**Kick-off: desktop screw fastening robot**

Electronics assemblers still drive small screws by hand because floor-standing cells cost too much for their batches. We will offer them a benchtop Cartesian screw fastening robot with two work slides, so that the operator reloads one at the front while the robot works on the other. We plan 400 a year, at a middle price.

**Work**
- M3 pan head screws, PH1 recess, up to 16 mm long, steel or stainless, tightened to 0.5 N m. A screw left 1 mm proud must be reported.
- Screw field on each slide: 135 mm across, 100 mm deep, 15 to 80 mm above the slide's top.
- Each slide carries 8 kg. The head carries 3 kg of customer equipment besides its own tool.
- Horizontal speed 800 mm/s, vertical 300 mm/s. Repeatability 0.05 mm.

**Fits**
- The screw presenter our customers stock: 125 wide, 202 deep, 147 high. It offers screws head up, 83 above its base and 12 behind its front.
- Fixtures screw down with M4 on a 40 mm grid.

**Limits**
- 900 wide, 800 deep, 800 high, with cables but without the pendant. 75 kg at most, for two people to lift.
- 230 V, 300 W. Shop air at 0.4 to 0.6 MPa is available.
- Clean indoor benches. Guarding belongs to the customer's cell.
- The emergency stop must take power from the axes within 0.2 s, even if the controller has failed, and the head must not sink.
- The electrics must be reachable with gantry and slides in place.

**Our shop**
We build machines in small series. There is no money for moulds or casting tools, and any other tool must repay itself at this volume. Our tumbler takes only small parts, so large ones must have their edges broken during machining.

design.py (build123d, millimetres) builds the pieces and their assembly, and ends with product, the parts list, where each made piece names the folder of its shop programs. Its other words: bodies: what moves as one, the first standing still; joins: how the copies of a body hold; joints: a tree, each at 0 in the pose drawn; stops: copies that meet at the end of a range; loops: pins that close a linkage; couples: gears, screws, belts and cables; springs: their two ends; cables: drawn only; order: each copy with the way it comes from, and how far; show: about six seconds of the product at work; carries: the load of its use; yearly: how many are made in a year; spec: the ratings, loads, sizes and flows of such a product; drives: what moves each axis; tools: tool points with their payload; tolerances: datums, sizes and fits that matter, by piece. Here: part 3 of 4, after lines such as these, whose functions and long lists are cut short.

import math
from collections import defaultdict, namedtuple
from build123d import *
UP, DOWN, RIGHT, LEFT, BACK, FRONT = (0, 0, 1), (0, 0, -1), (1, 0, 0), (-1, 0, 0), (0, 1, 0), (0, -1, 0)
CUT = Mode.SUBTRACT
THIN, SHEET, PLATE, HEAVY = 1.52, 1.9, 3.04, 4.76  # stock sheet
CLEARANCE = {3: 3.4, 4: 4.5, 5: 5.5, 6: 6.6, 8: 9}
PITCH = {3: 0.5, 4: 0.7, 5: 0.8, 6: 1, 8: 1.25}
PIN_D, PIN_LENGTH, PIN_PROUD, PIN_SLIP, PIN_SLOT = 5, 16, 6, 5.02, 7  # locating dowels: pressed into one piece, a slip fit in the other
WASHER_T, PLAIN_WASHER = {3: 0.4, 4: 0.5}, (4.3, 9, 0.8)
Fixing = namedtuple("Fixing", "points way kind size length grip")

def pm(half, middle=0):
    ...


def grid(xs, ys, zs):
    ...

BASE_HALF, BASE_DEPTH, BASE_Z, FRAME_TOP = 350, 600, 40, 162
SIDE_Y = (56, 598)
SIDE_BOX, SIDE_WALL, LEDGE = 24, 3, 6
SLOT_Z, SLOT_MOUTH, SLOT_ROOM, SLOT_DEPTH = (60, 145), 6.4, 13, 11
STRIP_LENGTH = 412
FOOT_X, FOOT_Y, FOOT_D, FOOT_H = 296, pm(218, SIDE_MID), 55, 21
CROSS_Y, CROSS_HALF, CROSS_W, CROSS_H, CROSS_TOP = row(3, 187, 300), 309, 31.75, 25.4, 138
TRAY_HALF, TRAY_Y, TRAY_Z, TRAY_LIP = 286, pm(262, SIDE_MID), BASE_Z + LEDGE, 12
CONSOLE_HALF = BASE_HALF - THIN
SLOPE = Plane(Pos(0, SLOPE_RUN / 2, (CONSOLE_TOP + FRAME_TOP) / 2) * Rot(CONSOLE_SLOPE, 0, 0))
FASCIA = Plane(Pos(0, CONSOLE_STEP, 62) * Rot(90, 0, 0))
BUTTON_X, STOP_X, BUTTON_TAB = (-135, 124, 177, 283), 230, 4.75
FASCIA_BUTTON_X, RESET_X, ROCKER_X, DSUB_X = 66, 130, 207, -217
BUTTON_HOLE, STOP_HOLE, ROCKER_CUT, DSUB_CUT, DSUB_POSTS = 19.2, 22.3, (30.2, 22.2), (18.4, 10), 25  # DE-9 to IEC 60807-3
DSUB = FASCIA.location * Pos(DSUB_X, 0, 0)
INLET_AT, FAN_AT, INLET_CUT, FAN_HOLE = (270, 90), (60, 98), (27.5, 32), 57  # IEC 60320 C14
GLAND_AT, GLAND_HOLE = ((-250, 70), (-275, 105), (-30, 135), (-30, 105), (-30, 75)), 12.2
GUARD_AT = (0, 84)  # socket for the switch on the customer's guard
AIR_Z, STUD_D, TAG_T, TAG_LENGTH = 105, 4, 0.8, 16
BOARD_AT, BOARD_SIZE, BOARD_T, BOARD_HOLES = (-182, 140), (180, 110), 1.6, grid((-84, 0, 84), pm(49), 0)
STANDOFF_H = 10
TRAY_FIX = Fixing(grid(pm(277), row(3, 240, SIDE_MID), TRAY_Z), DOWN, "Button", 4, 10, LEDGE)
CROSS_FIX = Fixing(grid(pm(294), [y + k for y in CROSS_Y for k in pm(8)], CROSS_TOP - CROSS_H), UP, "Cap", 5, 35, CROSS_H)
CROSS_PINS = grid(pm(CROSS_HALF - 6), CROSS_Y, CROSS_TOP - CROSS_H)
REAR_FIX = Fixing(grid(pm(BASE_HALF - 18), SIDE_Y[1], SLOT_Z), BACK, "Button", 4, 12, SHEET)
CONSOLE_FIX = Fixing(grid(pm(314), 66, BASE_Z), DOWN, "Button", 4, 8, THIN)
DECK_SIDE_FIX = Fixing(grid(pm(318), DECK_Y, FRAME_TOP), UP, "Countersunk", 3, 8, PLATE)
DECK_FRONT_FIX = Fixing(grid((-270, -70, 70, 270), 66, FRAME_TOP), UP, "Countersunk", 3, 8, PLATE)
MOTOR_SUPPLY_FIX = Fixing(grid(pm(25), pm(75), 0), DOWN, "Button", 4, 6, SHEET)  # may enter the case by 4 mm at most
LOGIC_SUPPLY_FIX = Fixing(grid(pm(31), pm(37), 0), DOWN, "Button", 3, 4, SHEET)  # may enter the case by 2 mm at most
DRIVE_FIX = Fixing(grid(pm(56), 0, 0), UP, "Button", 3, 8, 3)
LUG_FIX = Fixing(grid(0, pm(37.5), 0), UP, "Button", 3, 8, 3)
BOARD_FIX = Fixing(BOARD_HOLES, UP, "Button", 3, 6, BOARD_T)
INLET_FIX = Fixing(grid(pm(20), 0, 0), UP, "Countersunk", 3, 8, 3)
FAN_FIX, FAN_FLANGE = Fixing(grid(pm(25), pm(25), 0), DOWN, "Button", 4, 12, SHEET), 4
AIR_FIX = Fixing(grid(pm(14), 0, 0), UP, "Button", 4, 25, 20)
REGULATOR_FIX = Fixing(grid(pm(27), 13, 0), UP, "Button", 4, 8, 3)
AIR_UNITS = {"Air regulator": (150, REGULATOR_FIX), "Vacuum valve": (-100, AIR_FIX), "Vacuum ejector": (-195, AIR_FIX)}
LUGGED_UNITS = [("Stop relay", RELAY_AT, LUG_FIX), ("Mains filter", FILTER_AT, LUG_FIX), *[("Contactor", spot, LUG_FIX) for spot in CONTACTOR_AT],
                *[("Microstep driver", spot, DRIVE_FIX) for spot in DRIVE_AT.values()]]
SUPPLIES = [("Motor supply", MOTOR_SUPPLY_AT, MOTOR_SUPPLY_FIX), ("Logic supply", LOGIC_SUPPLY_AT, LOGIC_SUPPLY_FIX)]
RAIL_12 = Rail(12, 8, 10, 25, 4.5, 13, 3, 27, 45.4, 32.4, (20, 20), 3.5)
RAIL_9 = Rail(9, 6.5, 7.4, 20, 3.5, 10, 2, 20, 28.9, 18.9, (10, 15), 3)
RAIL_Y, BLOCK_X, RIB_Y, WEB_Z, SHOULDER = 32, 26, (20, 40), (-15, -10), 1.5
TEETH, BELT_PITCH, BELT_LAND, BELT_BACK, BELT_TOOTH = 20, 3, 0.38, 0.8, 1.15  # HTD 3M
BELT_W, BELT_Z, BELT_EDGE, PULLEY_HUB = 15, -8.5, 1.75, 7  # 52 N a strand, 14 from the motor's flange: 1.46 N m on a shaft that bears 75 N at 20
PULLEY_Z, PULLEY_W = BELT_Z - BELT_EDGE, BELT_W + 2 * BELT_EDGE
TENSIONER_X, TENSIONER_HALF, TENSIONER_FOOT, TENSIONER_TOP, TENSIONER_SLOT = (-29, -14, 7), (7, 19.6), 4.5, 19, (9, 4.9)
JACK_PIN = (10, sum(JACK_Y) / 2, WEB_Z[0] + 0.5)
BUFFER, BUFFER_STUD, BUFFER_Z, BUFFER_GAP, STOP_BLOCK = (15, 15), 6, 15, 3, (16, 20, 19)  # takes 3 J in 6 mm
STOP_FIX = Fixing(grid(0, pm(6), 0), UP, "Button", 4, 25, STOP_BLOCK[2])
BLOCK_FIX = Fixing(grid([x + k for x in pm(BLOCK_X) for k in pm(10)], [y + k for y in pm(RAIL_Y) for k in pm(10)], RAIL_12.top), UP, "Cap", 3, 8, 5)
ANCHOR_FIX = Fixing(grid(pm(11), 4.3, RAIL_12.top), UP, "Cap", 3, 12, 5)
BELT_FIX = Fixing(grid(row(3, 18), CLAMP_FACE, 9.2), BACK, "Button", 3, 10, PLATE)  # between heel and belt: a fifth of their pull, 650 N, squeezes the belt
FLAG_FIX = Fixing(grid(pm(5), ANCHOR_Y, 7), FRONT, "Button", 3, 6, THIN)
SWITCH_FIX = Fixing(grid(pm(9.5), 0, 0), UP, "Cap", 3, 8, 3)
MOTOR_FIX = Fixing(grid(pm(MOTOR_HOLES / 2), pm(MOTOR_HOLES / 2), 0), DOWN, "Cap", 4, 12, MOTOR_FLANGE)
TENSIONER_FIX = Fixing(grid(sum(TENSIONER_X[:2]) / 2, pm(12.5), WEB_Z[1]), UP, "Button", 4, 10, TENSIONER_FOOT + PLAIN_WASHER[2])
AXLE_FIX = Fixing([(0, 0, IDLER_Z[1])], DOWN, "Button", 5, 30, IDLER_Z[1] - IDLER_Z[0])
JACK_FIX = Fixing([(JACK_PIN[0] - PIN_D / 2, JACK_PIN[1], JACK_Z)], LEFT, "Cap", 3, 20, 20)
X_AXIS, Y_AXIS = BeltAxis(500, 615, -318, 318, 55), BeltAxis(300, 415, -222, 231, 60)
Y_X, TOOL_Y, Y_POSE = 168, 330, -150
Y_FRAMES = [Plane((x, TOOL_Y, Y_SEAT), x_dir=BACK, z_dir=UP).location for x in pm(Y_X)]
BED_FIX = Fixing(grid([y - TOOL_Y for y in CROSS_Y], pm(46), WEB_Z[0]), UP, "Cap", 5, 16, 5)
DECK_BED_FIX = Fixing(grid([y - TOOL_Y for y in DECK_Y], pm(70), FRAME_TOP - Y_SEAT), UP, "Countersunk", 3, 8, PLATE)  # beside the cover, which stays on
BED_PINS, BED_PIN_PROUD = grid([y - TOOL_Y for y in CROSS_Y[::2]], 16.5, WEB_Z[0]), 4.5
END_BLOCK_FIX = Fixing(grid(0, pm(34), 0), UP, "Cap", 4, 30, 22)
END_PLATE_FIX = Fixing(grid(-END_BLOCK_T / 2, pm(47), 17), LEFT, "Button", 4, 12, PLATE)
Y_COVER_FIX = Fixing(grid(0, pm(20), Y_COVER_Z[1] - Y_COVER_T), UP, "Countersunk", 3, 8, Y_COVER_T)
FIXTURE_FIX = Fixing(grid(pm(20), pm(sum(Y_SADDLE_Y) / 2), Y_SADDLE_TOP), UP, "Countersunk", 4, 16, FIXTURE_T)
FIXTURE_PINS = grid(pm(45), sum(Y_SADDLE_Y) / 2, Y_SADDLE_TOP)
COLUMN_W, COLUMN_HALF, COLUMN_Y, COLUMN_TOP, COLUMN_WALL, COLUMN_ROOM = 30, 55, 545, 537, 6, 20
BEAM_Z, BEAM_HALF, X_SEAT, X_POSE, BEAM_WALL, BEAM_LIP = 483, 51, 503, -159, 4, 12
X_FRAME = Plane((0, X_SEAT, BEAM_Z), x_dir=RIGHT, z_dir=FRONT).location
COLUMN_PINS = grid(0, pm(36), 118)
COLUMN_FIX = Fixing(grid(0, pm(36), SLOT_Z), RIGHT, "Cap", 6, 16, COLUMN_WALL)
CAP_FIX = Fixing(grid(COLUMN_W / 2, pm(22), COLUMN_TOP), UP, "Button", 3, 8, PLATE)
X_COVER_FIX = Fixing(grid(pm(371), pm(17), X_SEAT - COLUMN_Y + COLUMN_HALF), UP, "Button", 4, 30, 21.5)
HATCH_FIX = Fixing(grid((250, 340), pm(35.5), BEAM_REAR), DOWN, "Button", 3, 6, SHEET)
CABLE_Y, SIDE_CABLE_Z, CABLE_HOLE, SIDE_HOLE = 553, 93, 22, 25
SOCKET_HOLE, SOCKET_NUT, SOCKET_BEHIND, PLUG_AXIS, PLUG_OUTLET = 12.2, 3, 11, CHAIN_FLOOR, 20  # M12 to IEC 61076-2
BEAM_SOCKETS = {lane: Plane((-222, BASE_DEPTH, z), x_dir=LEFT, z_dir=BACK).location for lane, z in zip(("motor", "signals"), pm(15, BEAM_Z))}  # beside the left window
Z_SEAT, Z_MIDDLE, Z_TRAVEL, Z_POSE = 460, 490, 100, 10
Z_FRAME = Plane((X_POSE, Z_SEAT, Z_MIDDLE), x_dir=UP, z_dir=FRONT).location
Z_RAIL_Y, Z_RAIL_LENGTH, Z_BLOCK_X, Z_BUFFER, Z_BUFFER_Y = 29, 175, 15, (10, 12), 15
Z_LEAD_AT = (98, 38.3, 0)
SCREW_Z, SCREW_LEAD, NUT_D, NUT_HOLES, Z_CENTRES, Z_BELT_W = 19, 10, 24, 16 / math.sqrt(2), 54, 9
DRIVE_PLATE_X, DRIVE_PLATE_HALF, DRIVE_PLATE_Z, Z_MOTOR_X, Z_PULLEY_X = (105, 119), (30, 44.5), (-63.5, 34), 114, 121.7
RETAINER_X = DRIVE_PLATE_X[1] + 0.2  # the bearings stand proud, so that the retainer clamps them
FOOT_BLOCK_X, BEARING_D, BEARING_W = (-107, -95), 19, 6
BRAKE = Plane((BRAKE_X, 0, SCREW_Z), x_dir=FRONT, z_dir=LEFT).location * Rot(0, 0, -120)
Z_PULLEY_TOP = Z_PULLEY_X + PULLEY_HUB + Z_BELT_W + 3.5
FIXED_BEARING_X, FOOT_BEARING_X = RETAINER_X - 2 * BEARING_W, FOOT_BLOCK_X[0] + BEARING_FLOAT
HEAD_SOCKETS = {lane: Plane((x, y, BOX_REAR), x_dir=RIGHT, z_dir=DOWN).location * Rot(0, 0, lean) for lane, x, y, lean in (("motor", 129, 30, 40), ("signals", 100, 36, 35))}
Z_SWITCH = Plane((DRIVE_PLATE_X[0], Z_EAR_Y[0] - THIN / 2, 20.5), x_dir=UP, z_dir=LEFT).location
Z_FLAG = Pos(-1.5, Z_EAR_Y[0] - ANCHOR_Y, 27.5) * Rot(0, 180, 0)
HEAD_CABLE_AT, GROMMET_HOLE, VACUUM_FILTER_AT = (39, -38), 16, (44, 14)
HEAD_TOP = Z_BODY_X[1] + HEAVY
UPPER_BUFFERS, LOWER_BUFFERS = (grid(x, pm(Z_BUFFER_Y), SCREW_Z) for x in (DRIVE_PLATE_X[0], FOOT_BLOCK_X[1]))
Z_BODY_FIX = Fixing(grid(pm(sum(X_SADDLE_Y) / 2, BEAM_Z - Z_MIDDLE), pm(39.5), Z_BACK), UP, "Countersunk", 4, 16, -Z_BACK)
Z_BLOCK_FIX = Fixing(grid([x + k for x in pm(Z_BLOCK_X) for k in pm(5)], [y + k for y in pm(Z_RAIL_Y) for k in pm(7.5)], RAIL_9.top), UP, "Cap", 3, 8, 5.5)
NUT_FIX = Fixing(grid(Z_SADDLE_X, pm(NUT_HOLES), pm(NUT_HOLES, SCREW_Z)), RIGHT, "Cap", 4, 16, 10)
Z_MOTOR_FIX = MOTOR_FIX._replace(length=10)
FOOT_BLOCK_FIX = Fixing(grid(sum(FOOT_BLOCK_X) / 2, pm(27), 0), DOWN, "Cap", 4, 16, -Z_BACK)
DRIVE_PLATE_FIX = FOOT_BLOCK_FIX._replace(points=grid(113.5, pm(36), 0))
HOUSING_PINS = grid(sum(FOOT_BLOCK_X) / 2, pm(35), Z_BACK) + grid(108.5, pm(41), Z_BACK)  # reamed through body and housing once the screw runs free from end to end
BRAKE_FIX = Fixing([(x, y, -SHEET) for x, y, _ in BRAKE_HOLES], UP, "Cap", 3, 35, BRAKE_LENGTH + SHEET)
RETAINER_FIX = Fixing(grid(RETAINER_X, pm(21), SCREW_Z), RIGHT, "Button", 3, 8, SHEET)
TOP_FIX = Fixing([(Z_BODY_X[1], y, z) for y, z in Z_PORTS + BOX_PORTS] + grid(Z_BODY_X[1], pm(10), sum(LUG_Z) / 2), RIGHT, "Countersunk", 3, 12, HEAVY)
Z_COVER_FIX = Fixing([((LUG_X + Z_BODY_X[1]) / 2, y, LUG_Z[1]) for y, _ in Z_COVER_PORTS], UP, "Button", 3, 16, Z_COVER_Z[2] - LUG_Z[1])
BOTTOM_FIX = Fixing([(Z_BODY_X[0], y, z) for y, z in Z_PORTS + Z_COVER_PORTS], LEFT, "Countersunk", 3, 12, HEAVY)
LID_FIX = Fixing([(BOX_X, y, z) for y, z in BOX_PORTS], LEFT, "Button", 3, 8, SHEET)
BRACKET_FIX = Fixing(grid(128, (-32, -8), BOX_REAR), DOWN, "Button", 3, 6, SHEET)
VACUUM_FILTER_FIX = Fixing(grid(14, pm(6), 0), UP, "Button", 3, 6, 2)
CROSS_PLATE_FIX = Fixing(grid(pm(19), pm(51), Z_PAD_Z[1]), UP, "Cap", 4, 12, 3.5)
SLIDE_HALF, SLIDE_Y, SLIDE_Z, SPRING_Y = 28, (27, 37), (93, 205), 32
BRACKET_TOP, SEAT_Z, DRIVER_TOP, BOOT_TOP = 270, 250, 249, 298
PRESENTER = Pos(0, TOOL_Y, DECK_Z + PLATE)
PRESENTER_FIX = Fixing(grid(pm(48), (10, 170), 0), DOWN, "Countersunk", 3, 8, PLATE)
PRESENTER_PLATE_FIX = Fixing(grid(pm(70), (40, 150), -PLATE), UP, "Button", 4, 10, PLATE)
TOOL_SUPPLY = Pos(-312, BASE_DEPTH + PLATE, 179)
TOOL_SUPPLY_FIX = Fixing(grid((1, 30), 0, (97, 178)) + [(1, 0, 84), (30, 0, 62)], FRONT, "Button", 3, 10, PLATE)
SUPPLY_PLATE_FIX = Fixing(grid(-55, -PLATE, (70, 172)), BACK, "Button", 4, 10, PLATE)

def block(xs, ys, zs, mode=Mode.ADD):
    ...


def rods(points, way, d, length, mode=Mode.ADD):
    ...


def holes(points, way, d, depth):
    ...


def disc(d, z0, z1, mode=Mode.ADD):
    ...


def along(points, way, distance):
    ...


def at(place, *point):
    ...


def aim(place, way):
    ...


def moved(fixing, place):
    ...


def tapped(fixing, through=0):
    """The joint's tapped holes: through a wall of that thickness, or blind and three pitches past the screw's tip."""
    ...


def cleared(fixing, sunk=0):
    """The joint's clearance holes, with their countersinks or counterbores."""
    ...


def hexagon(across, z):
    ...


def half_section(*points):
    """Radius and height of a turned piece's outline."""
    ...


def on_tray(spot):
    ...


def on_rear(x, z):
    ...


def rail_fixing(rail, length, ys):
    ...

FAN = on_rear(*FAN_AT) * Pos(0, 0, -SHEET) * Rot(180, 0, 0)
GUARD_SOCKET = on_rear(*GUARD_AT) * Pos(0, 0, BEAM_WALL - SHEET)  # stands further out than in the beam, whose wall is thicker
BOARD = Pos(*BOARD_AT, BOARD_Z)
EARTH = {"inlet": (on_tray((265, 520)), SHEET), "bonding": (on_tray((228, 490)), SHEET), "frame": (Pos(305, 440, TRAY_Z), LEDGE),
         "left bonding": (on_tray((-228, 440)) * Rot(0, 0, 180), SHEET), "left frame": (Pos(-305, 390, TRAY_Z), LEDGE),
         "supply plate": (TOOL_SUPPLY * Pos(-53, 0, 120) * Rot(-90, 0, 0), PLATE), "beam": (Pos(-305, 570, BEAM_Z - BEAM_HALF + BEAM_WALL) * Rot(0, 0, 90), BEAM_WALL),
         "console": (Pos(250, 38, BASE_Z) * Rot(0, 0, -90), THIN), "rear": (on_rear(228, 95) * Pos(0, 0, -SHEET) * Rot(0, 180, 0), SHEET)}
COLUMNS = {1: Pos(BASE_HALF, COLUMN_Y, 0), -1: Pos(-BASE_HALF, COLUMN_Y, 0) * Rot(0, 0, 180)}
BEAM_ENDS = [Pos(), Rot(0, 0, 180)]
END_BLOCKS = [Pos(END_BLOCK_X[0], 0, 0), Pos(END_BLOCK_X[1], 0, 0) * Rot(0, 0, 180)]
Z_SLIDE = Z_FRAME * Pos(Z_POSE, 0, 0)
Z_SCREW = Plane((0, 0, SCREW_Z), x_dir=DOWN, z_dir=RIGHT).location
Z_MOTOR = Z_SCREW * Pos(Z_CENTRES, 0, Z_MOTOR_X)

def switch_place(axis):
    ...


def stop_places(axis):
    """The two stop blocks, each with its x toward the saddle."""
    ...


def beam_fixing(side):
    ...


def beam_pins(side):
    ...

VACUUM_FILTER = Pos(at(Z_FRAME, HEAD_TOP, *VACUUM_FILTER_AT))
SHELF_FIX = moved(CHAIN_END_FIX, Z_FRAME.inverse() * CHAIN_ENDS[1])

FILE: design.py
# ---- Bought electrics; panel parts have the panel's face at z = 0

def make_push_button():
    with BuildPart() as button:
        revolve(half_section((0, -30), (8, -30), (8, -16), (9.5, -16), (9.5, 0), (11, 0), (11, 1), (10, 2), (7.1, 2), (7.1, -2), (8.1, -2), (8.1, -3), (0, -3)))
        for x in pm(BUTTON_TAB):
            block(pm(0.3, x), pm(1.4), (-37, -30))
    return button.part


def make_button_cap():
    with BuildPart() as cap:
        disc(14, -3, 3)
        fillet(cap.edges().group_by(Axis.Z)[-1], 1.5)
        disc(16, -3, -2)
    return cap.part


def make_stop_button():
    with BuildPart() as body:
        revolve(half_section((0, -16), (11, -16), (11, 0), (16, 0), (16, 5), (13, 10), (0, 10)))
        block(pm(7.5), pm(7.5), (-42, -16))
    return body.part


def make_stop_head():
    with BuildPart() as head:
        with BuildSketch(Plane.XZ):
            with BuildLine():
                Polyline((0, 27), (0, 10), (9, 10), (9, 14), (18, 14), (18, 21))
                TangentArc((0, 27), (18, 21), tangent=(1, 0))
            make_face()
        revolve()
    return head.part


def make_rocker_switch():
    with BuildPart() as switch:
        block(pm(17), pm(13.5), (0, 2.2))
        block(pm(15), pm(11), (-17, 0))
        with BuildSketch(Plane.XZ):
            Polygon((15, -THIN), (15, -9), (15.6, -THIN), align=None)
            mirror(about=Plane.YZ)
        extrude(amount=4, both=True)
        block(pm(12.5), pm(9), (-2, 2.2), CUT)
        for x, y, _ in grid((0, 10), pm(5.5), 0):
            block(pm(0.4, x), pm(3.15, y), (-26, -17))
    return switch.part


def make_rocker():
    with BuildPart() as rocker:
        with BuildSketch(Plane.XZ):
            Polygon((-12.3, -2), (12.3, -2), (12.3, 2.8), (0, 3.4), (-12.3, 6.2), align=None)
        extrude(amount=8.8, both=True)
    return rocker.part


DSUB_POINTS = grid(pm(DSUB_POSTS / 2), 0, 0)


def make_dsub_socket():
    with BuildPart() as socket:
        block(pm(15.4), pm(6.3), (-THIN - 4, -THIN))
        with BuildSketch(Plane.XY.offset(-12)):
            RectangleRounded(16.4, 8, 2)
        extrude(amount=17)
        holes(DSUB_POINTS, DOWN, 3, 6)
    return socket.part


def make_jack_post():
    with BuildPart() as post:
        extrude(hexagon(4.8, 0), 5)
        disc(3, -5, 0)
        disc(3, 1, 5, CUT)
    return post.part


def make_dsub_plug():
    with BuildPart() as plug:
        with BuildSketch(Plane.XZ):
            Polygon((-17, 5), (17, 5), (17, 22), (9, 22), (9, 38), (-9, 38), (-9, 22), (-17, 22), align=None)
        extrude(amount=8, both=True)
        fillet(plug.edges().filter_by(Axis.Z), 2.5)
        disc(11, 38, 50)
        holes(DSUB_POINTS, UP, CLEARANCE[3], 22)
    return plug.part


def make_thumb_screw():
    with BuildPart() as screw:
        disc(3, 1.5, 22)
        disc(6, 22, 38)
    return screw.part


def make_inlet():
    with BuildPart() as inlet:
        with BuildSketch():
            RectangleRounded(31, 36, 2)
            SlotOverall(50, 12)
        extrude(amount=INLET_FIX.grip)
        block(pm(13.3), pm(15.5), (-24, 0))
        block(pm(12), (-13, 3), (-14, 3), CUT)
        for x, y in ((-7, -3), (0, -7), (7, -3)):
            block(pm(1, x), pm(2, y), (-32, -2))
        cleared(INLET_FIX)
    return inlet.part


def make_fan():
    with BuildPart() as fan:
        with BuildSketch():
            RectangleRounded(60, 60, 4)
            Circle(FAN_HOLE / 2, mode=CUT)
        extrude(amount=25)
        with BuildSketch(Plane.XY.offset(FAN_FLANGE)):
            Rectangle(62, 62)
            Circle(29.9, mode=CUT)
        extrude(amount=25 - 2 * FAN_FLANGE, mode=CUT)
        disc(31, 0, 23)
        block(pm(29), pm(1.5), (0, 3))
        with Locations((0, 0, 14)), PolarLocations(21, 7):
            Box(13, 1.2, 18, rotation=(40, 0, 0))
        holes(FAN_FIX.points, UP, 4.3, 25)
    return fan.part


def make_supply(width, length, fixing):
    """An enclosed switching supply with its terminals at the back."""
    with BuildPart() as supply:
        block(pm(width / 2), pm(length / 2), (0, 30))
        block(pm(width / 2 - 1), (length / 2 - 17, length / 2), (18, 30), CUT)
        with BuildSketch(Plane.XY.offset(30)):
            with Locations((0, -9)), GridLocations(1, 12, 1, int(length // 15)):
                Rectangle(width - 24, 4)
        extrude(amount=-1, mode=CUT)
        tapped(fixing)
    return supply.part


def make_stepper_drive():
    with BuildPart() as drive:
        block(pm(60), pm(38), (0, DRIVE_FIX.grip))
        block(pm(51), (-26, 38), (0, 34))
        for xs in ((-48, -12), (8, 48)):
            block(xs, (-38, -26), (0, 22))  # signal and power plugs
        with BuildSketch(Plane.XY.offset(34)):
            with Locations((0, 6)), GridLocations(10, 1, 9, 1):
                Rectangle(5, 48)
        extrude(amount=-4, mode=CUT)
        cleared(DRIVE_FIX)
    return drive.part


def make_lugged_case(width, height):
    with BuildPart() as case:
        block(pm(width / 2), pm(30), (0, height))
        fillet(case.edges().filter_by(Axis.Z), 3)
        block(pm(8), pm(43), (0, LUG_FIX.grip))
        cleared(LUG_FIX)
    return case.part


def make_contactor():
    with BuildPart() as contactor:
        add(make_lugged_case(45, 36))
        block(pm(22.5), pm(14), (0, 57))
    return contactor.part


def make_round_socket():
    with BuildPart() as socket:
        disc(12, -SOCKET_BEHIND, 9)
        disc(14.5, -BEAM_WALL - 3, -BEAM_WALL)
    return socket.part


def make_angled_plug():
    with BuildPart() as plug:
        disc(14, SOCKET_NUT + 0.5, PLUG_AXIS + 6)
        fillet(plug.edges().group_by(Axis.Z)[-1], 3)
        rods([(0, 0, PLUG_AXIS)], RIGHT, 8.5, PLUG_OUTLET)
        disc(12, 0, 9, CUT)
    return plug.part


def make_earth_tag():
    with BuildPart() as tag:
        disc(9, 0, TAG_T)
        block(pm(2), (0, TAG_LENGTH), (0, TAG_T))
        block(pm(2), (8, TAG_LENGTH), (0, 4))
        disc(4.3, 0, TAG_T, CUT)
    return tag.part


def make_regulator():
    with BuildPart() as unit:
        block(pm(20), pm(16), (0, 40))
        rods([(0, -16, 21)], FRONT, 28, 32)
        rods([(0, 16, 21)], BACK, 30, 52)
        disc(26, 40, 48)
        rods([(-32, 0, 30)], RIGHT, 13, 64)
        block(pm(33), (6, 20), (0, REGULATOR_FIX.grip))
        cleared(REGULATOR_FIX)
    return unit.part


def make_valve():
    with BuildPart() as valve:
        block(pm(22), pm(13.5), (0, AIR_FIX.grip))
        block((22, 48), pm(11), (0, 22))
        rods([(0, 13.5, 10)], BACK, 12, 12)
        rods([(-22, 0, 10)], LEFT, 12, 12)
        cleared(AIR_FIX)
    return valve.part


def make_ejector():
    with BuildPart() as ejector:
        block(pm(22), pm(10), (0, AIR_FIX.grip))
        block(pm(15), (10, 40), (0, 25))  # vacuum switch
        rods([(22, 0, 10)], RIGHT, 12, 12)
        rods([(-22, 0, 10)], LEFT, 14, 20)
        rods([(0, -10, 10)], FRONT, 10, 12)
        cleared(AIR_FIX)
    return ejector.part


# ---- Pieces: made and bought

PROFILE, BAR, SOFT, STEEL = "aluminium 6063-T6", "aluminium 6061-T6", "aluminium 5052-H32", "steel DC01"
SILVER, WHITE, IVORY = "#d5d8de anodised aluminium", "#dcdee4 paint", "#e9e8dc paint"
PIECES = {name: {"folder": name.lower().replace(" ", "_"), "material": material, "finish": finish} for material, finish, names in (
    (PROFILE, SILVER, ("Left side member", "Right side member", "Left column", "Right column", "Beam", "X cover", "X saddle", "Y bed", "Y cover", "Y saddle", "Z body", "Z cover", "Z saddle", "Motor box")),
    (BAR, SILVER, ("Fixture plate", "Cover spacer", "Cross plate", "Tool plate", "Spring bracket", "Driver slide", "Driver clamp", "Nozzle holder")),
    (BAR, "aluminium", ("Cross member", "Y end block", "Tensioner", "Cover lug", "Belt anchor", "Stop block", "Z drive plate", "Z bearing block")),
    (SOFT, SILVER, ("Left deck", "Middle deck", "Right deck", "Y end plate", "Column cap", "Beam hatch", "Z top plate", "Z bottom plate", "Motor box lid", "Presenter plate", "Supply plate")),
    (STEEL, WHITE, ("Console", "Console cheek", "Rear panel")),
    (STEEL, "zinc steel", ("Home flag", "Float flag", "Belt clamp plate", "Chain bracket", "Bearing retainer")),
    (STEEL, "blackened steel", ("Brake plate",)),
    ("galvanised steel DX51D", "zinc steel", ("Tray",)),
    ("stainless steel 303", "stainless steel", ("Nozzle",)),
    ("brass C360", "brass", ("Spring seat",)),
    ("spring steel", "copper", ("Driver spring",)),
    ("stainless steel 304", "stainless steel", ("Nozzle spring",)),
    ("FR4", "green plastic", ("Controller board",))) for name in names}


def thread(d, start, way, length, male=False, pitch=0):
    return {"male": male, "d": d, "pitch": pitch or PITCH[d], "from": list(start), "to": list(along([start], way, length)[0])}


def threads(fixing):
    return [thread(fixing.size, p, -Vector(fixing.way), fixing.length - fixing.grip + 1) for p in fixing.points]


def buy(sold_as, *parts):
    """A bought unit; each part is its name, material, finish, grams and threads."""
    for name, material, finish, grams, *tapping in parts:
        PIECES[name] = {"bought": sold_as, "material": material, "finish": finish, "grams": grams, **({"threads": tapping} if tapping else {})}


def block_threads(rail):
    return [thread(3, p, DOWN, rail.deep) for p in grid(pm(rail.holes[0] / 2), pm(rail.holes[1] / 2), rail.top)]


GROUND, BLACK, RUBBER = ("bearing steel", "ground steel"), ("PA6", "black plastic"), ("rubber", "black rubber")
PIECES.update({name: {"bought": standard} for name, standard in (
    ("Foot nut", "ISO4032 M8"), ("Earth stud", "STUD M4x10"), ("Earth nut", "ISO4032 M4"), ("Fan nut", "ISO10511 M4"), ("Washer M4", "ISO7089 M4"), ("Ball screw lock nut, thread lock", "ISO4035 M8x1"), ("Lock nut M6", "ISO4035 M6"),
    ("Clinch nut M3", "CLINCH M3"), ("Clinch nut M4", "CLINCH M4"), ("Dowel 8x28", "ISO2338 8x28"), ("Dowel 5x28", "ISO2338 5x28"), ("Dowel 5x16", "ISO2338 5x16"),
    ("Dowel 3x30", "ISO2338 3x30"), ("Board standoff", "STANDOFF M3x10"), ("Bit seal", "ORING 4x1.5"), ("Cable gland", "GLAND M12"), ("Dowel 3x12", "ISO2338 3x12"),
    ("Screw bearing inner ring", "BEARING 698"), ("Screw bearing outer ring", "BEARING 698"))})
PIECES["Spring bracket"]["threads"] = [thread(6, (0, SPRING_Y, BRACKET_TOP), DOWN, 10)]
buy("profile rail and carriage miniature 12, long, cut to length, 3.72 kN", ("X rail", *GROUND, 400), ("Y rail", *GROUND, 270), ("Float rail", *GROUND, 83), ("Guide block 12", *GROUND, 54, *block_threads(RAIL_12)))
buy("profile rail and carriage miniature 9, standard, 175 long, 1.86 kN", ("Z rail", *GROUND, 66), ("Guide block 9", *GROUND, 16, *block_threads(RAIL_9)))
buy("NEMA stepper motor 23, 56 x 76, D shaft 8 x 21, 1.9 N m, 2.8 A", ("Axis motor", "laminated steel", "black paint", 1080), ("Axis motor shaft", "stainless steel 303", "ground steel", 17))
buy("NEMA stepper motor 23, 56 x 56, D shaft 8 x 21, 1.2 N m, 2.8 A", ("Z motor", "laminated steel", "black paint", 685), ("Z motor shaft", "stainless steel 303", "ground steel", 17))
buy(f"timing pulley HTD 3M, 20 teeth, {BELT_W} mm belt, bore 8, without hub", ("Axis pulley", "aluminium 6061", "aluminium", 11, thread(4, (4, 0, PULLEY_W / 2), RIGHT, 4)))
buy(f"timing pulley HTD 3M, 20 teeth, {Z_BELT_W} mm belt, bore 8", ("Z pulley", "aluminium 6061", "aluminium", 9, thread(4, (4, 0, PULLEY_HUB / 2), RIGHT, 5)))
buy(f"toothed idler pulley HTD 3M, 20 teeth, {BELT_W} mm belt, with two ball bearings on a sleeve, bore 5", ("Idler", "aluminium 6061", "aluminium", 11), ("Idler sleeve", "steel", "steel", 7))
for belt_name, belt_width, belt_centres, belt_kind in (("X belt", BELT_W, X_AXIS.motor - X_AXIS.idler, "open"), ("Y belt", BELT_W, Y_AXIS.motor - Y_AXIS.idler, "open"), ("Z belt", Z_BELT_W, Z_CENTRES, "endless")):
    belt_length = 2 * belt_centres + TEETH * BELT_PITCH
    buy(f"timing belt HTD 3M, 3 mm pitch, {belt_width} wide, {belt_kind}, {belt_length} long", (belt_name, *RUBBER, round(belt_length * belt_width * 0.0022)))
    PIECES[belt_name]["flexible"] = True
buy("ball screw and nut 12 x 10, thread 195 long, 2.8 kN", ("Ball screw", *GROUND, 200, thread(8, (0, 0, Z_PULLEY_TOP - 2), UP, 7, True, 1)), ("Ball nut", *GROUND, 130))
buy("cable drag chain 20 x 39, pitch 27, R50, with end brackets and strain relief", ("Chain link", "PA6", "#34353b plastic", 11), ("Chain fixed end link", "PA6", "#34353b plastic", 7), ("Chain moving end link", "PA6", "#34353b plastic", 7))
buy("spring-applied brake 0.5 N m, 24 V, bore 6, 46 x 25", ("Z brake", "mild steel S235", "zinc steel", 148), ("Z brake armature", "mild steel S235", "steel", 29), ("Z brake rotor", "steel", "black paint", 13))
buy("parallel key 2 x 2 x 8, DIN 6885 A", ("Brake key", "steel C45", "steel", 0.2))
for lane_name, lane_poles in (("Motor", "4 poles, T-coded, 12 A"), ("Signal", "8 poles, A-coded, 2 A")):
    buy(f"M12 connector, panel socket, {lane_poles}", (f"{lane_name} socket", "brass", "chrome", 12, thread(12, (0, 0, -BEAM_WALL), UP, BEAM_WALL + 9, True, 1)))
    buy(f"M12 connector, angled cable plug, {lane_poles}", (f"{lane_name} plug", *BLACK, 6, thread(12, (0, 0, SOCKET_NUT + 0.5), UP, 5.5, pitch=1)))
buy("panel nut M12 x 1", ("Socket nut", "brass", "chrome", 1.5, thread(12, (0, 0, 0), UP, SOCKET_NUT, pitch=1)))
buy("insulating bush for a 4.5 hole, bore 3.3, 14 long", ("Cable bush", *BLACK, 0.1))
buy("nylon P-clip 3 mm, 10 wide, M4, black", ("P-clip", *BLACK, 0.5))
buy("spacer sleeve 8 x 10.5 x 2.5", ("Pulley spacer", "steel", "steel", 0.7))
# The hard Z buffers stop the slide before its flag reaches the floor of the home switch's fork
for buffer_name, (buffer_d, buffer_length), buffer_shore, buffer_grams in (("Buffer", BUFFER, 70, 7), ("Z buffer", Z_BUFFER, 90, 3)):
    buy(f"polyurethane buffer {buffer_d} x {buffer_length}, {buffer_shore} Shore A, steel faces, stud M4 x 6", (buffer_name, "polyurethane rubber", "black rubber", buffer_grams, thread(4, (0, 0, 0), DOWN, BUFFER_STUD, True)))
buy("slot nut M6, 20 long", ("Slot nut", "steel", "zinc steel", 10, thread(6, (-SIDE_WALL, 0, 0), LEFT, 6)))
buy("slot cover strip 6, cut to length", ("Slot strip", "PVC", "#9a9ea6 plastic", 7))
buy("levelling foot M8 x 32, rubber base 55, 100 kg", ("Foot", *RUBBER, 70, thread(8, (0, 0, FOOT_H + 5), UP, 32, True)))  # its stud is steel
buy("rubber grommet for a 10 mm hole, 10 x 7, 6 mm panel", ("Brake lead grommet", *RUBBER, 0.5))
buy("rubber grommet for a 16 mm hole, 16 x 13, 5 mm panel", ("Grommet", *RUBBER, 1))
buy("rubber grommet for a 22 mm hole, 22 x 19, 6 mm panel", ("Column grommet", *RUBBER, 1.5))

buy("rubber grommet for a 25 mm hole, 25 x 22, 3 mm panel", ("Side grommet", *RUBBER, 1.5))
buy("gland lock nut M12 x 1.5", ("Gland nut", *BLACK, 1, thread(12, (0, 0, 0), UP, 4, pitch=1.5)))
buy("electric screwdriver 30 V 30 W: DC motor, planetary gearbox, trip clutch to 0.59 N m, 1000 rpm", ("Screwdriver", "ABS", "#e6ead6 plastic", 330), ("Torque ring", "steel", "chrome", 25), ("Screwdriver spindle", "steel", "chrome", 14))
buy("screwdriver cable plug, 6 pins, with boot", ("Screwdriver plug", *RUBBER, 14))
buy("screwdriver bit PH1, 4 mm half-moon shank, 75 long, hardened", ("Bit", "tool steel", "steel", 7))
buy("push-in elbow M5, 4 mm tube, swivelling, 10 bar", ("Vacuum elbow", *BLACK, 5, thread(5, (0, 0, 0), DOWN, 4, True)))
buy("in-line vacuum filter, 4 mm tube, with holder", ("Vacuum filter", "PC", "#d8d6c2 plastic", 16))
buy("slotted optical switch, 5 mm gap, 24 V", ("Float sensor", *BLACK, 3))
buy("slotted optical home switch, 5 mm gap, 24 V", ("Home switch", *BLACK, 3))
buy("automatic screw presenter M1-M5 with rotary separator and ready signal, 24 V 22 W", ("Presenter", "steel", IVORY, 3150, *threads(PRESENTER_FIX)), ("Presenter separator", "steel", "#3c3d44 paint", 300), ("Presenter lid", "PC", "#b9b9b0 plastic", 35))
buy("screwdriver power supply and controller, 230 V to 30 V 60 W", ("Tool supply", "ABS V0", "#aeb0ae plastic", 900, *threads(TOOL_SUPPLY_FIX)))
buy("teach pendant, 320 x 240 display, 35 keys, RS-232, 5 V", ("Pendant", "ABS", "#a9aaad plastic", 380), ("Pendant keypad", "PET", "#b4c2c0 plastic", 40))
buy("moulded cable ferrite 24 x 32", ("Ferrite", "PVC", "black plastic", 35))
BUTTON_THREAD = thread(19, (0, 0, 0), DOWN, 16, True, 1)
buy("panel push button 19 mm, momentary, 5 A", ("Push button", "stainless steel 304", "chrome", 21, BUTTON_THREAD), ("Push button cap", "stainless steel 304", "stainless steel", 4))
buy("panel push button 19 mm, momentary, red, 5 A", ("Reset button", "stainless steel 304", "chrome", 21, BUTTON_THREAD), ("Reset button cap", "PC", "#b03050 plastic", 1))
buy("panel nut M19 x 1", ("Button nut", "brass", "chrome", 4, thread(19, (0, 0, 0), UP, 3, pitch=1)))
buy("emergency stop button 22 mm, 36 mm head, twist release, 2 NC", ("Emergency stop", "PA6", "#f0b020 plastic", 32, thread(22, (0, 0, 0), DOWN, 16, True, 1.5)), ("Emergency stop head", "PA6", "#e02424 plastic", 12))
buy("panel nut M22 x 1.5", ("Stop nut", *BLACK, 3, thread(22, (0, 0, 0), UP, 5, pitch=1.5)))
buy("lit rocker switch 34 x 27, cut-out 30.2 x 22.2, 2-pole, 16 A, 230 V", ("Mains switch", *BLACK, 12), ("Mains switch rocker", "PC", "#c01820 plastic", 4))
buy("D-sub socket DE-9, panel mount", ("Pendant socket", "steel", "zinc steel", 7, *[thread(3, p, DOWN, 4) for p in along(DSUB_POINTS, DOWN, THIN)]))
buy("D-sub jack post M3", ("Jack post", "brass", "chrome", 0.8, thread(3, (0, 0, 0), DOWN, 5, True), thread(3, (0, 0, 5), DOWN, 4)))
buy("D-sub cable plug DE-9, moulded", ("Pendant plug", "PVC", "#1c48b0 plastic", 22))
buy("D-sub thumb screw M3", ("Plug thumb screw", "steel", "#1c48b0 plastic", 2, thread(3, (0, 0, 1.5), UP, 7, True)))
buy("IEC appliance inlet C14, 10 A, with slow fuse 4 A, screwed", ("Mains inlet", *BLACK, 18))
buy("axial fan 60 x 60 x 25, 24 V 2 W, 38 m3/h", ("Fan", *BLACK, 64))
buy("switching power supply in a perforated case, 230 V to 36 V 5.6 A, 200 W", ("Motor supply", "aluminium", "aluminium", 660, *threads(MOTOR_SUPPLY_FIX)))
buy("switching power supply in a perforated case, 230 V to 24 V 3.2 A, 75 W", ("Logic supply", "aluminium", "aluminium", 230, *threads(LOGIC_SUPPLY_FIX)))
buy("two-phase microstep driver, 20 to 50 V, 4.2 A peak, 6400 steps", ("Microstep driver", "aluminium", "black paint", 280))
buy("two-channel safety relay, 24 V, monitored reset, 1 instant and 2 contacts delayed 0.1 s, 6 A, plug-in terminals", ("Stop relay", "PC", "#e0b020 plastic", 150))
buy("mini contactor, 24 V DC coil 2.4 W, 4 NO poles 20 A and a mirror contact", ("Contactor", "PA6", "grey plastic", 225))
buy("mains filter 250 V 6 A", ("Mains filter", "steel", "zinc steel", 130))
buy("toothed lock washer 4.3 x 8 x 0.5", ("Toothed washer M4", "spring steel", "zinc steel", 0.1))
buy("toothed lock washer 3.2 x 6 x 0.4", ("Toothed washer M3", "spring steel", "zinc steel", 0.05))
buy("ring terminal M4, 1.5 mm2", ("Earth terminal", "copper", "zinc steel", 1))
buy("air filter regulator with gauge, 6 mm push-in, 0.05 to 0.85 MPa", ("Air regulator", "aluminium", "grey paint", 260))
buy("pneumatic solenoid valve 3/2, 6 mm push-in, 24 V DC 3 W, closed at rest", ("Vacuum valve", "aluminium", "aluminium", 106))
buy("vacuum ejector 0.7 mm with silencer and vacuum switch, 24 V", ("Vacuum ejector", *BLACK, 85))

# ---- Places, bodies and order of assembly

STANDARDS = {"Cap": "ISO4762", "Button": "ISO7380", "Countersunk": "ISO10642", "Set": "ISO4026"}
PLACES, BODIES, JOINS, JOINTS, COUPLES, DRIVES, SPRINGS = defaultdict(list), defaultdict(list, frame=[]), [], [], [], [], []
BENCH = [[]]
CONNECTORS = {"motor": "Motor", "signals": "Signal"}


def copy_of(piece, place, body):
    PLACES[piece].append(place)
    BODIES[body].append(f"{piece}-{len(PLACES[piece])}")
    return BODIES[body][-1]


def step(copies, way, travel):
    BENCH[-1].append({"put": copies, "from": list(way), "travel": travel} if BENCH[-1] else {"put": copies})
    return copies


def put(piece, places, body="frame", way=UP, travel=120):
    return step([copy_of(piece, place, body) for place in (places if isinstance(places, list) else [places])], way, travel)


def put_unit(place, parts, way=UP, travel=120):
    """The parts of one bought unit, as pairs of piece and body."""
    return step([copy_of(piece, place, body) for piece, body in parts], way, travel)


def facing(points, way, distance=0):
    return [Plane(p, z_dir=way).location for p in along(points, way, distance)]


def screws(fixing, frame=Pos(), body="frame", travel=0, washer=False, locked=False):
    fixing, size = moved(fixing, frame), f"M{fixing.size}x{fixing.length}"
    piece = f"{fixing.kind} screw {size}" + ", thread lock" * locked
    PIECES[piece] = {"bought": f"{STANDARDS[fixing.kind]} {size}"}
    if washer:
        put(f"Toothed washer M{fixing.size}", facing(fixing.points, fixing.way, fixing.grip), body, fixing.way, 20)
    return put(piece, facing(fixing.points, fixing.way, fixing.grip + (WASHER_T[fixing.size] if washer else 0)), body, fixing.way, travel or fixing.length + 40)


def clinch(fixing, frame, sheet, thickness, body="frame"):
    fixing = moved(fixing, frame)
    behind = tuple(-Vector(fixing.way))
    join(put(f"Clinch nut M{fixing.size}", facing(fixing.points, behind, thickness), body, behind, 10), sheet, "press")


def dowels(points, way, frame, host, body="frame", proud=PIN_PROUD):
    join(put("Dowel 5x16", [frame * place for place in facing(points, way, proud - PIN_LENGTH)], body, aim(frame, way), 30), host, "press")


def fit_socket(lane, place, body):
    """From behind the wall, with its nut in front."""
    put(f"{CONNECTORS[lane]} socket", place, body, aim(place, DOWN), 18)
    put("Socket nut", place, body, aim(place, UP), 20)


def earth_tag(name, k=0):
    return EARTH[name][0] * Pos(0, 0, WASHER_T[4] + k * TAG_T) * Rot(0, 0, -90 * k)


def earth_stud(name, sheet=None, tags=1):
    """A stud clinched into sheet on a spot kept bare of paint, or a screw through the frame."""
    place, wall = EARTH[name]
    if sheet:
        join(put("Earth stud", place * Pos(0, 0, -wall), way=aim(place, DOWN), travel=20), sheet, "press")
    else:
        screws(Fixing([(0, 0, 0)], DOWN, "Button", STUD_D, 12, wall), place, travel=20)
    put("Toothed washer M4", place, way=aim(place, UP), travel=20)
    for k in range(tags):
        put("Earth terminal", earth_tag(name, k), way=aim(place, UP), travel=20)
    put("Earth nut", earth_tag(name, tags), way=aim(place, UP), travel=20)


def begin():
    """What follows is built aside, until fit() brings it in."""
    BENCH.append([])


def fit(name, way=UP, travel=150):
    steps = BENCH.pop()
    first = not BENCH[-1]
    BENCH[-1] += [{"group": name, "steps": steps}, {"put": ["@" + name]} if first else {"put": ["@" + name], "from": list(way), "travel": travel}]


def join(copies, other, how):
    JOINS.extend([name, other, how] for name in copies)


def joint(name, kind, on, moves, place, way=UP, **words):
    JOINTS.append({"name": name, "type": kind, "on": on, "moves": moves, "at": list(place.position), "axis": list(aim(place, way)), **words})


def spring(piece, place, coil_sizes, low, high, way, travel=60):
    name, = put(piece, place, low, way, travel)
    SPRINGS.append({"copy": name, "from": [low, list(place.position)], "to": [high, list(at(place, 0, 0, coil_sizes.fitted))]})


def fix_pulley(place, body, height):
    screws(Fixing([(3.5, 0, height)], RIGHT, "Set", 4, 4, 4), place, body, 20, locked=True)


def fit_bearing(piece, place, inner_body, outer_body, way):
    return put_unit(place, ((piece + " inner ring", inner_body), (piece + " outer ring", outer_body)), way, 60)


def fit_guides(piece, rail, length, rail_y, frame, fixed, block_xs, moving):
    put(piece, [frame * Pos(0, y, 0) for y in rail_y], fixed, aim(frame, UP))
    screws(rail_fixing(rail, length, rail_y), frame, fixed)
    return [put(f"Guide block {rail.width}", [frame * Pos(x, y, 0) for y in rail_y], moving, aim(frame, RIGHT), length / 2 - x + 40) for x in block_xs]


def fit_belt_axis(name, letter, axis, frame, pose, body, bed):
    """Guides, motor, idler, belt, switch and saddle, on a bed that is already there."""
    up, down, carriage, idler, motor = aim(frame, UP), aim(frame, DOWN), frame * Pos(pose, 0, 0), frame * Pos(axis.idler, 0, 0), frame * Pos(axis.motor, 0, 0)
    fit_guides(f"{letter} rail", RAIL_12, axis.rail, pm(RAIL_Y), frame, "frame", pm(BLOCK_X, pose), body)
    for k, place in enumerate(stop_places(axis), 1):
        begin()
        put("Stop block", frame * place)
        put("Buffer", frame * place * Pos(STOP_BLOCK[0] / 2, 0, BUFFER_Z) * Rot(0, 90, 0), way=aim(frame * place, RIGHT), travel=20)
        fit(f"{name} stop {k}", up)
        screws(STOP_FIX, frame * place)
    put("Home switch", frame * switch_place(axis), way=up)
    screws(SWITCH_FIX, frame * switch_place(axis))
    begin()
    case, shaft = put_unit(motor * Pos(0, 0, WEB_Z[0]), (("Axis motor", "frame"), ("Axis motor shaft", f"{name} motor")))
    pulley, = put("Axis pulley", motor * Pos(0, 0, PULLEY_Z), f"{name} motor", up, 50)
    fix_pulley(motor * Pos(0, 0, PULLEY_Z), f"{name} motor", PULLEY_W / 2)
    fit(f"{name} motor", down)
    screws(MOTOR_FIX, motor * Pos(0, 0, WEB_Z[0]), travel=110)
    join(put("Dowel 5x16", idler * Pos(JACK_PIN), way=up), bed, "press")
    begin()
    anchor, = put("Belt anchor", carriage, body)
    put("Home flag", carriage, body, aim(frame, FRONT))
    screws(FLAG_FIX, carriage, body)
    belt, = put(f"{letter} belt", idler * Pos(0, 0, BELT_Z), way=down)
    put("Belt clamp plate", carriage, body, aim(frame, BACK))
    screws(BELT_FIX, carriage, body, locked=True)
    wheel, _ = step([copy_of("Idler", idler * Pos(0, 0, PULLEY_Z), f"{name} idler"), copy_of("Idler sleeve", idler, "frame")], down, 60)
    put("Tensioner", idler, way=up)
    screws(AXLE_FIX, idler, locked=True)
    screws(JACK_FIX, idler, locked=True)
    fit(f"{name} belt", up)
    put("Washer M4", [idler * Pos(p) for p in along(TENSIONER_FIX.points, UP, TENSIONER_FOOT)], way=up)
    screws(TENSIONER_FIX, idler)
    saddle, = put(f"{letter} saddle", carriage, body, up)
    screws(BLOCK_FIX, carriage, body)
    screws(ANCHOR_FIX, carriage, body)
    joint(name, "slide", "frame", body, carriage * Pos(0, 0, RAIL_12.height), RIGHT, range=list(pm(axis.travel / 2, -pose)))
    joint(f"{name} motor", "hinge", "frame", f"{name} motor", motor)
    joint(f"{name} idler", "hinge", "frame", f"{name} idler", idler)
    COUPLES.append({"follows": f"{name} motor", "drive": name, "ratio": -360 / (TEETH * BELT_PITCH), "between": [pulley, anchor], "belt": belt})  # the belt is clamped to the saddle: 60 mm a turn
    COUPLES.append({"follows": f"{name} idler", "drive": f"{name} motor", "between": [wheel, pulley], "belt": belt})
    DRIVES.append({"joint": name, "by": [case, shaft], "rated": 65, "peak": 100, "speed": 800})
    return saddle


def fit_panel_part(place, parts, nut, nut_height):
    put_unit(place, [(piece, "frame") for piece in parts], aim(place, UP), 70)
    put(nut, place * Pos(0, 0, -THIN - nut_height), way=aim(place, DOWN), travel=42)


def build_base():
    sides = {-1: put("Left side member", Pos())}
    for number, y in enumerate(CROSS_Y, 1):
        begin()
        bar, = put("Cross member", Pos(0, y - CROSS_Y[1], 0))
        dowels([p for p in CROSS_PINS if p[1] == y], DOWN, Pos(), bar, proud=LEDGE - 0.5)
        if points := [at(frame, *p) for frame in Y_FRAMES for p in BED_PINS if p[0] == y - TOOL_Y]:
            dowels(points, UP, Pos(), bar, proud=BED_PIN_PROUD)
        fit(f"cross member {number}")
    sides[1] = put("Right side member", Pos(), way=DOWN, travel=70)
    screws(CROSS_FIX)
    earth_stud("frame")
    earth_stud("left frame")
    put("Side grommet", facing([(SIDE_BOX - BASE_HALF, CABLE_Y, SIDE_CABLE_Z)], RIGHT), way=RIGHT, travel=20)
    for number, spot in enumerate(grid(pm(FOOT_X), FOOT_Y, 0), 1):
        begin()
        put("Foot", Pos(spot))
        put("Foot nut", Pos(spot) * Pos(0, 0, BASE_Z - 6.8))
        fit(f"foot {number}", DOWN, 40)
    put("Foot nut", [Pos(p) for p in grid(pm(FOOT_X), FOOT_Y, TRAY_Z)], travel=30)
    for side, column in COLUMNS.items():
        for y in sorted(pm(COLUMN_FIX.points[-1][1]), key=lambda v: side * v):
            put("Slot nut", [column * Pos(0, y, z) for z in SLOT_Z], way=BACK)
        dowels(COLUMN_PINS, RIGHT, column, sides[side][0])
        start = SIDE_Y[0] if side > 0 else SIDE_Y[0] + STRIP_LENGTH
        join(put("Slot strip", [Pos(0, start - COLUMN_Y, z) * column for z in SLOT_Z], way=(side, 0, 0), travel=20), sides[side][0], "snap")


def build_y_units():
    for number, frame in enumerate(Y_FRAMES, 1):
        slide, carriage = f"Y{number} slide", frame * Pos(Y_POSE, 0, 0)
        begin()
        bed, = put("Y bed", frame)
        saddle = fit_belt_axis(f"Y{number}", "Y", Y_AXIS, frame, Y_POSE, slide, bed)
        dowels(FIXTURE_PINS, UP, carriage, saddle, slide)
        for end in END_BLOCKS:
            put("Y end block", frame * end)
            screws(END_BLOCK_FIX, frame * end)
            put("Y end plate", frame * end, way=aim(frame * end, LEFT))
            screws(END_PLATE_FIX, frame * end)
        fit(f"Y{number} unit")
        screws(BED_FIX, frame)
        put("Y cover", frame)
        for end in END_BLOCKS:
            screws(Y_COVER_FIX, frame * end)
        put("Fixture plate", carriage, slide)
        screws(FIXTURE_FIX, carriage, slide)


def build_deck():
    """Last of all, over the finished wiring; each deck draws out to the rear with all else in place."""
    begin()
    deck, = put("Middle deck", Pos())
    clinch(PRESENTER_PLATE_FIX, PRESENTER, deck, PLATE)
    fit("middle deck", BACK, BASE_DEPTH)
    for piece in ("Left deck", "Right deck"):
        put(piece, Pos(), way=BACK, travel=BASE_DEPTH)
    screws(DECK_SIDE_FIX)
    screws(DECK_FRONT_FIX)
    for frame in Y_FRAMES:
        screws(DECK_BED_FIX, frame)
    begin()
    put("Presenter plate", PRESENTER)
    put_unit(PRESENTER, [(piece, "frame") for piece in ("Presenter", "Presenter separator", "Presenter lid")])
    screws(PRESENTER_FIX, PRESENTER)
    fit("presenter", BACK, 300)
    screws(PRESENTER_PLATE_FIX, PRESENTER)


def build_tray():
    begin()
    tray, = put("Tray", Pos())
    join(put("Board standoff", [Pos(0, 0, -STANDOFF_H) * BOARD * Pos(p) for p in BOARD_HOLES], way=DOWN), tray, "press")
    clinch(TRAY_FIX, Pos(), tray, SHEET)
    for _, spot, fixing in LUGGED_UNITS:
        clinch(fixing, on_tray(spot), tray, SHEET)
    earth_stud("inlet", tray)
    earth_stud("bonding", tray, 3)
    earth_stud("left bonding", tray, 3)
    for piece, spot, fixing in SUPPLIES + LUGGED_UNITS:
        put(piece, on_tray(spot))
        screws(fixing, on_tray(spot), washer=fixing.way == DOWN)
    put("Controller board", BOARD)
    screws(BOARD_FIX, BOARD)
    fit("electrics", FRONT, BASE_DEPTH)
    screws(TRAY_FIX, travel=25)


def build_panels():
    begin()
    console, = put("Console", Pos())
    clinch(DECK_FRONT_FIX, Pos(), console, THIN)
    join(put("Console cheek", Pos(-BASE_HALF, 0, 0), way=LEFT) + put("Console cheek", Pos(CONSOLE_HALF, 0, 0), way=RIGHT), console, "weld")
    earth_stud("console", console)
    for place in [SLOPE.location * Pos(x, 0, 0) for x in BUTTON_X] + [FASCIA.location * Pos(FASCIA_BUTTON_X, 0, 0)]:
        fit_panel_part(place, ("Push button", "Push button cap"), "Button nut", 3)
    fit_panel_part(FASCIA.location * Pos(RESET_X, 0, 0), ("Reset button", "Reset button cap"), "Button nut", 3)
    fit_panel_part(SLOPE.location * Pos(STOP_X, 0, 0), ("Emergency stop", "Emergency stop head"), "Stop nut", 5)
    join(put_unit(FASCIA.location * Pos(ROCKER_X, 0, 0), (("Mains switch", "frame"), ("Mains switch rocker", "frame")), FRONT)[:1], console, "snap")
    put("Pendant socket", DSUB, way=BACK)
    put("Jack post", [DSUB * Pos(p) for p in DSUB_POINTS], way=FRONT)
    fit("console", FRONT)
    screws(CONSOLE_FIX, travel=25)
    begin()
    panel, = put("Rear panel", Pos())
    clinch(INLET_FIX, on_rear(*INLET_AT), panel, SHEET)
    for x, fixing in AIR_UNITS.values():
        clinch(fixing, on_rear(x, AIR_Z), panel, SHEET)
    earth_stud("rear", panel)
    put("Mains inlet", on_rear(*INLET_AT), way=BACK)
    screws(INLET_FIX, on_rear(*INLET_AT))
    put("Fan", FAN, way=FRONT)
    for x, y, _ in FAN_FIX.points:
        put("Fan nut", FAN * Pos(x, y, FAN_FLANGE), way=RIGHT if x > 0 else LEFT, travel=15)
    screws(FAN_FIX, FAN)
    put("Cable gland", [on_rear(*spot) for spot in GLAND_AT], way=BACK)
    put("Gland nut", [on_rear(*spot) * Pos(0, 0, -SHEET - 4) for spot in GLAND_AT], way=FRONT)
    put("Signal socket", GUARD_SOCKET, way=FRONT)
    put("Socket nut", on_rear(*GUARD_AT), way=BACK)
    for piece, (x, fixing) in AIR_UNITS.items():
        put(piece, on_rear(x, AIR_Z), way=BACK)
        screws(fixing, on_rear(x, AIR_Z))
    fit("rear panel", BACK)
    screws(REAR_FIX)


def build_gantry():
    put("Right column", COLUMNS[1], way=RIGHT)
    screws(COLUMN_FIX, COLUMNS[1])
    begin()
    beam, = put("Beam", X_FRAME)
    for side, column in COLUMNS.items():
        dowels(beam_pins(side), RIGHT, column, beam)
    earth_stud("beam")
    for lane, place in BEAM_SOCKETS.items():
        fit_socket(lane, place, "frame")
    fit_belt_axis("X", "X", X_AXIS, X_FRAME, X_POSE, "head", beam)
    fit("beam", LEFT, 30)
    screws(beam_fixing(1), COLUMNS[1])
    begin()
    put("Left column", COLUMNS[-1])
    put("Column grommet", facing(grid(-BASE_HALF, CABLE_Y, (SIDE_CABLE_Z, BEAM_Z)), RIGHT), way=RIGHT, travel=20)
    fit("left column", LEFT)
    screws(COLUMN_FIX, COLUMNS[-1])
    screws(beam_fixing(-1), COLUMNS[-1])
    # The beam's leads are let down the open column and guided by hand through the left window
    for end in BEAM_ENDS:
        put("Beam hatch", X_FRAME * end, way=BACK)
        screws(HATCH_FIX, X_FRAME * end)
    for column in COLUMNS.values():
        put("Column cap", column)
        screws(CAP_FIX, column)
    put("Cover spacer", [X_FRAME * end for end in BEAM_ENDS], way=FRONT)
    put("X cover", X_FRAME, way=FRONT)
    screws(X_COVER_FIX, X_FRAME)
    begin()
    plate, = put("Supply plate", TOOL_SUPPLY)
    earth_stud("supply plate", plate)
    put("Tool supply", TOOL_SUPPLY, way=BACK)
    screws(TOOL_SUPPLY_FIX, TOOL_SUPPLY)
    fit("tool supply", BACK)
    screws(SUPPLY_PLATE_FIX, TOOL_SUPPLY, washer=True)  # the teeth bond the column to the earthed plate

def build_z_unit():
    screw_axis, motor = Z_FRAME * Z_SCREW, Z_FRAME * Z_MOTOR
    z_body, = put("Z body", Z_FRAME, "head", FRONT)
    screws(Z_BODY_FIX, Z_FRAME, "head")
    put("Brake lead grommet", Z_FRAME * Pos(Z_LEAD_AT), "head", FRONT, 50)
    fit_guides("Z rail", RAIL_9, Z_RAIL_LENGTH, pm(Z_RAIL_Y), Z_FRAME, "head", pm(Z_BLOCK_X, Z_POSE), "Z slide")
    begin()
    put("Z saddle", Z_SLIDE, "Z slide")
    put("Home flag", Z_SLIDE * Z_FLAG, "Z slide", FRONT)
    screws(FLAG_FIX, Z_SLIDE * Z_FLAG, "Z slide", 15)
    fit("Z saddle", FRONT)
    screws(Z_BLOCK_FIX, Z_SLIDE, "Z slide")
    ball_screw, ball_nut = step([copy_of("Ball screw", screw_axis * Rot(0, 0, 180), "Z screw"), copy_of("Ball nut", Z_SLIDE, "Z slide")], UP, 280)
    screws(NUT_FIX, Z_SLIDE, "Z slide")
    begin()
    plate, = put("Z drive plate", Z_FRAME, "head")
    join(put("Cable bush", Pos(at(Z_FRAME * Z_SWITCH, 0, 0, 0)), "head"), plate, "press")
    for k in (0, 1):
        fit_bearing("Screw bearing", screw_axis * Pos(0, 0, FIXED_BEARING_X + k * BEARING_W), "Z screw", "head", UP)
    put("Bearing retainer", Z_FRAME, "head")
    screws(RETAINER_FIX, Z_FRAME, "head")
    put("Z buffer", [Z_FRAME * place for place in facing(UPPER_BUFFERS, LEFT)], "head", DOWN)
    put("Home switch", Z_FRAME * Z_SWITCH, "head", DOWN)
    screws(SWITCH_FIX, Z_FRAME * Z_SWITCH, "head")
    case, shaft = put_unit(motor * Rot(0, 0, -90), (("Z motor", "head"), ("Z motor shaft", "Z motor")), DOWN)
    screws(Z_MOTOR_FIX, motor, "head", 80)
    fit("Z drive")
    screws(DRIVE_PLATE_FIX, Z_FRAME, "head")
    begin()
    foot, = put("Z bearing block", Z_FRAME, "head")
    put("Z buffer", [Z_FRAME * place for place in facing(LOWER_BUFFERS, RIGHT)], "head")
    fit("Z foot bearing", DOWN)
    screws(FOOT_BLOCK_FIX, Z_FRAME, "head")
    pins = put("Dowel 3x12", [Z_FRAME * Pos(p) for p in HOUSING_PINS], "head", BACK, 20)
    for copies_in, host in ((pins, z_body), (pins[:2], foot), (pins[2:], plate)):
        join(copies_in, host, "press")
    steady = fit_bearing("Screw bearing", screw_axis * Pos(0, 0, FOOT_BEARING_X), "Z screw", "head", DOWN)
    join(steady[:1], ball_screw, "press")
    put("Brake plate", Z_FRAME, "head", DOWN)
    put("Brake key", screw_axis * Rot(0, 0, 180), "Z screw", FRONT)
    step([copy_of("Z brake", Z_FRAME * BRAKE, "head"), copy_of("Z brake armature", Z_FRAME * BRAKE, "head"), copy_of("Z brake rotor", Z_FRAME * BRAKE * Rot(0, 0, 120), "Z screw")], DOWN, 80)
    screws(BRAKE_FIX, Z_FRAME * BRAKE, "head")
    put("Pulley spacer", screw_axis * Pos(0, 0, RETAINER_X), "Z screw")
    wheels = {"Z screw": screw_axis * Pos(0, 0, Z_PULLEY_X) * Rot(0, 0, 180), "Z motor": screw_axis * Pos(Z_CENTRES, 0, Z_PULLEY_X) * Rot(0, 0, -90)}
    begin()
    driven, = put("Z pulley", wheels["Z screw"], "Z screw")
    belt, = put("Z belt", screw_axis * Pos(0, 0, Z_PULLEY_X + PULLEY_HUB + BELT_EDGE), "head")
    driver, = put("Z pulley", wheels["Z motor"], "Z motor")
    fit("Z belt", UP, 60)
    put("Ball screw lock nut, thread lock", screw_axis * Pos(0, 0, Z_PULLEY_TOP), "Z screw")
    for body, place in wheels.items():
        fix_pulley(place, body, PULLEY_HUB / 2)
    put("Z bottom plate", Z_FRAME, "head", FRONT)
    begin()
    put("Z cover", Z_FRAME, "head")
    put("Cover lug", Z_FRAME, "head", BACK)
    screws(Z_COVER_FIX, Z_FRAME, "head")
    fit("Z cover", FRONT)
    screws(BOTTOM_FIX, Z_FRAME, "head")
    begin()
    put("Motor box", Z_FRAME, "head")
    for lane, place in HEAD_SOCKETS.items():
        fit_socket(lane, Z_FRAME * place, "head")
    put("Motor box lid", Z_FRAME, "head", DOWN)
    screws(LID_FIX, Z_FRAME, "head")
    begin()
    bracket, = put("Chain bracket", Z_FRAME, "head")
    clinch(SHELF_FIX, Z_FRAME, bracket, SHEET, "head")
    fit("chain bracket", BACK)
    screws(BRACKET_FIX, Z_FRAME, "head")
    fit("motor box", BACK)
    put("Z top plate", Z_FRAME, "head")
    screws(TOP_FIX, Z_FRAME, "head")
    put("Grommet", Pos(at(Z_FRAME, HEAD_TOP, *HEAD_CABLE_AT)), "head")
    put("Vacuum filter", VACUUM_FILTER, "head")
    screws(VACUUM_FILTER_FIX, VACUUM_FILTER, "head")
    put("Cross plate", Z_SLIDE, "Z slide", FRONT)
    screws(CROSS_PLATE_FIX, Z_SLIDE, "Z slide")
    # The controller keeps Z at pickup height or above while the tool is over the presenter
    joint("Z", "slide", "head", "Z slide", Z_SLIDE * Pos(0, 0, SCREW_Z), RIGHT, range=list(pm(Z_TRAVEL / 2, -Z_POSE)))
    joint("Z screw", "hinge", "head", "Z screw", screw_axis * Pos(0, 0, FIXED_BEARING_X))
    joint("Z motor", "hinge", "head", "Z motor", motor)
    COUPLES.append({"follows": "Z screw", "drive": "Z", "ratio": -360 / SCREW_LEAD, "between": [ball_screw, ball_nut], "unit": True})
    COUPLES.append({"follows": "Z motor", "drive": "Z screw", "between": [driver, driven], "belt": belt})
    DRIVES.append({"joint": "Z", "by": [case, shaft], "rated": 140, "peak": 220, "speed": 300, "brake": True})
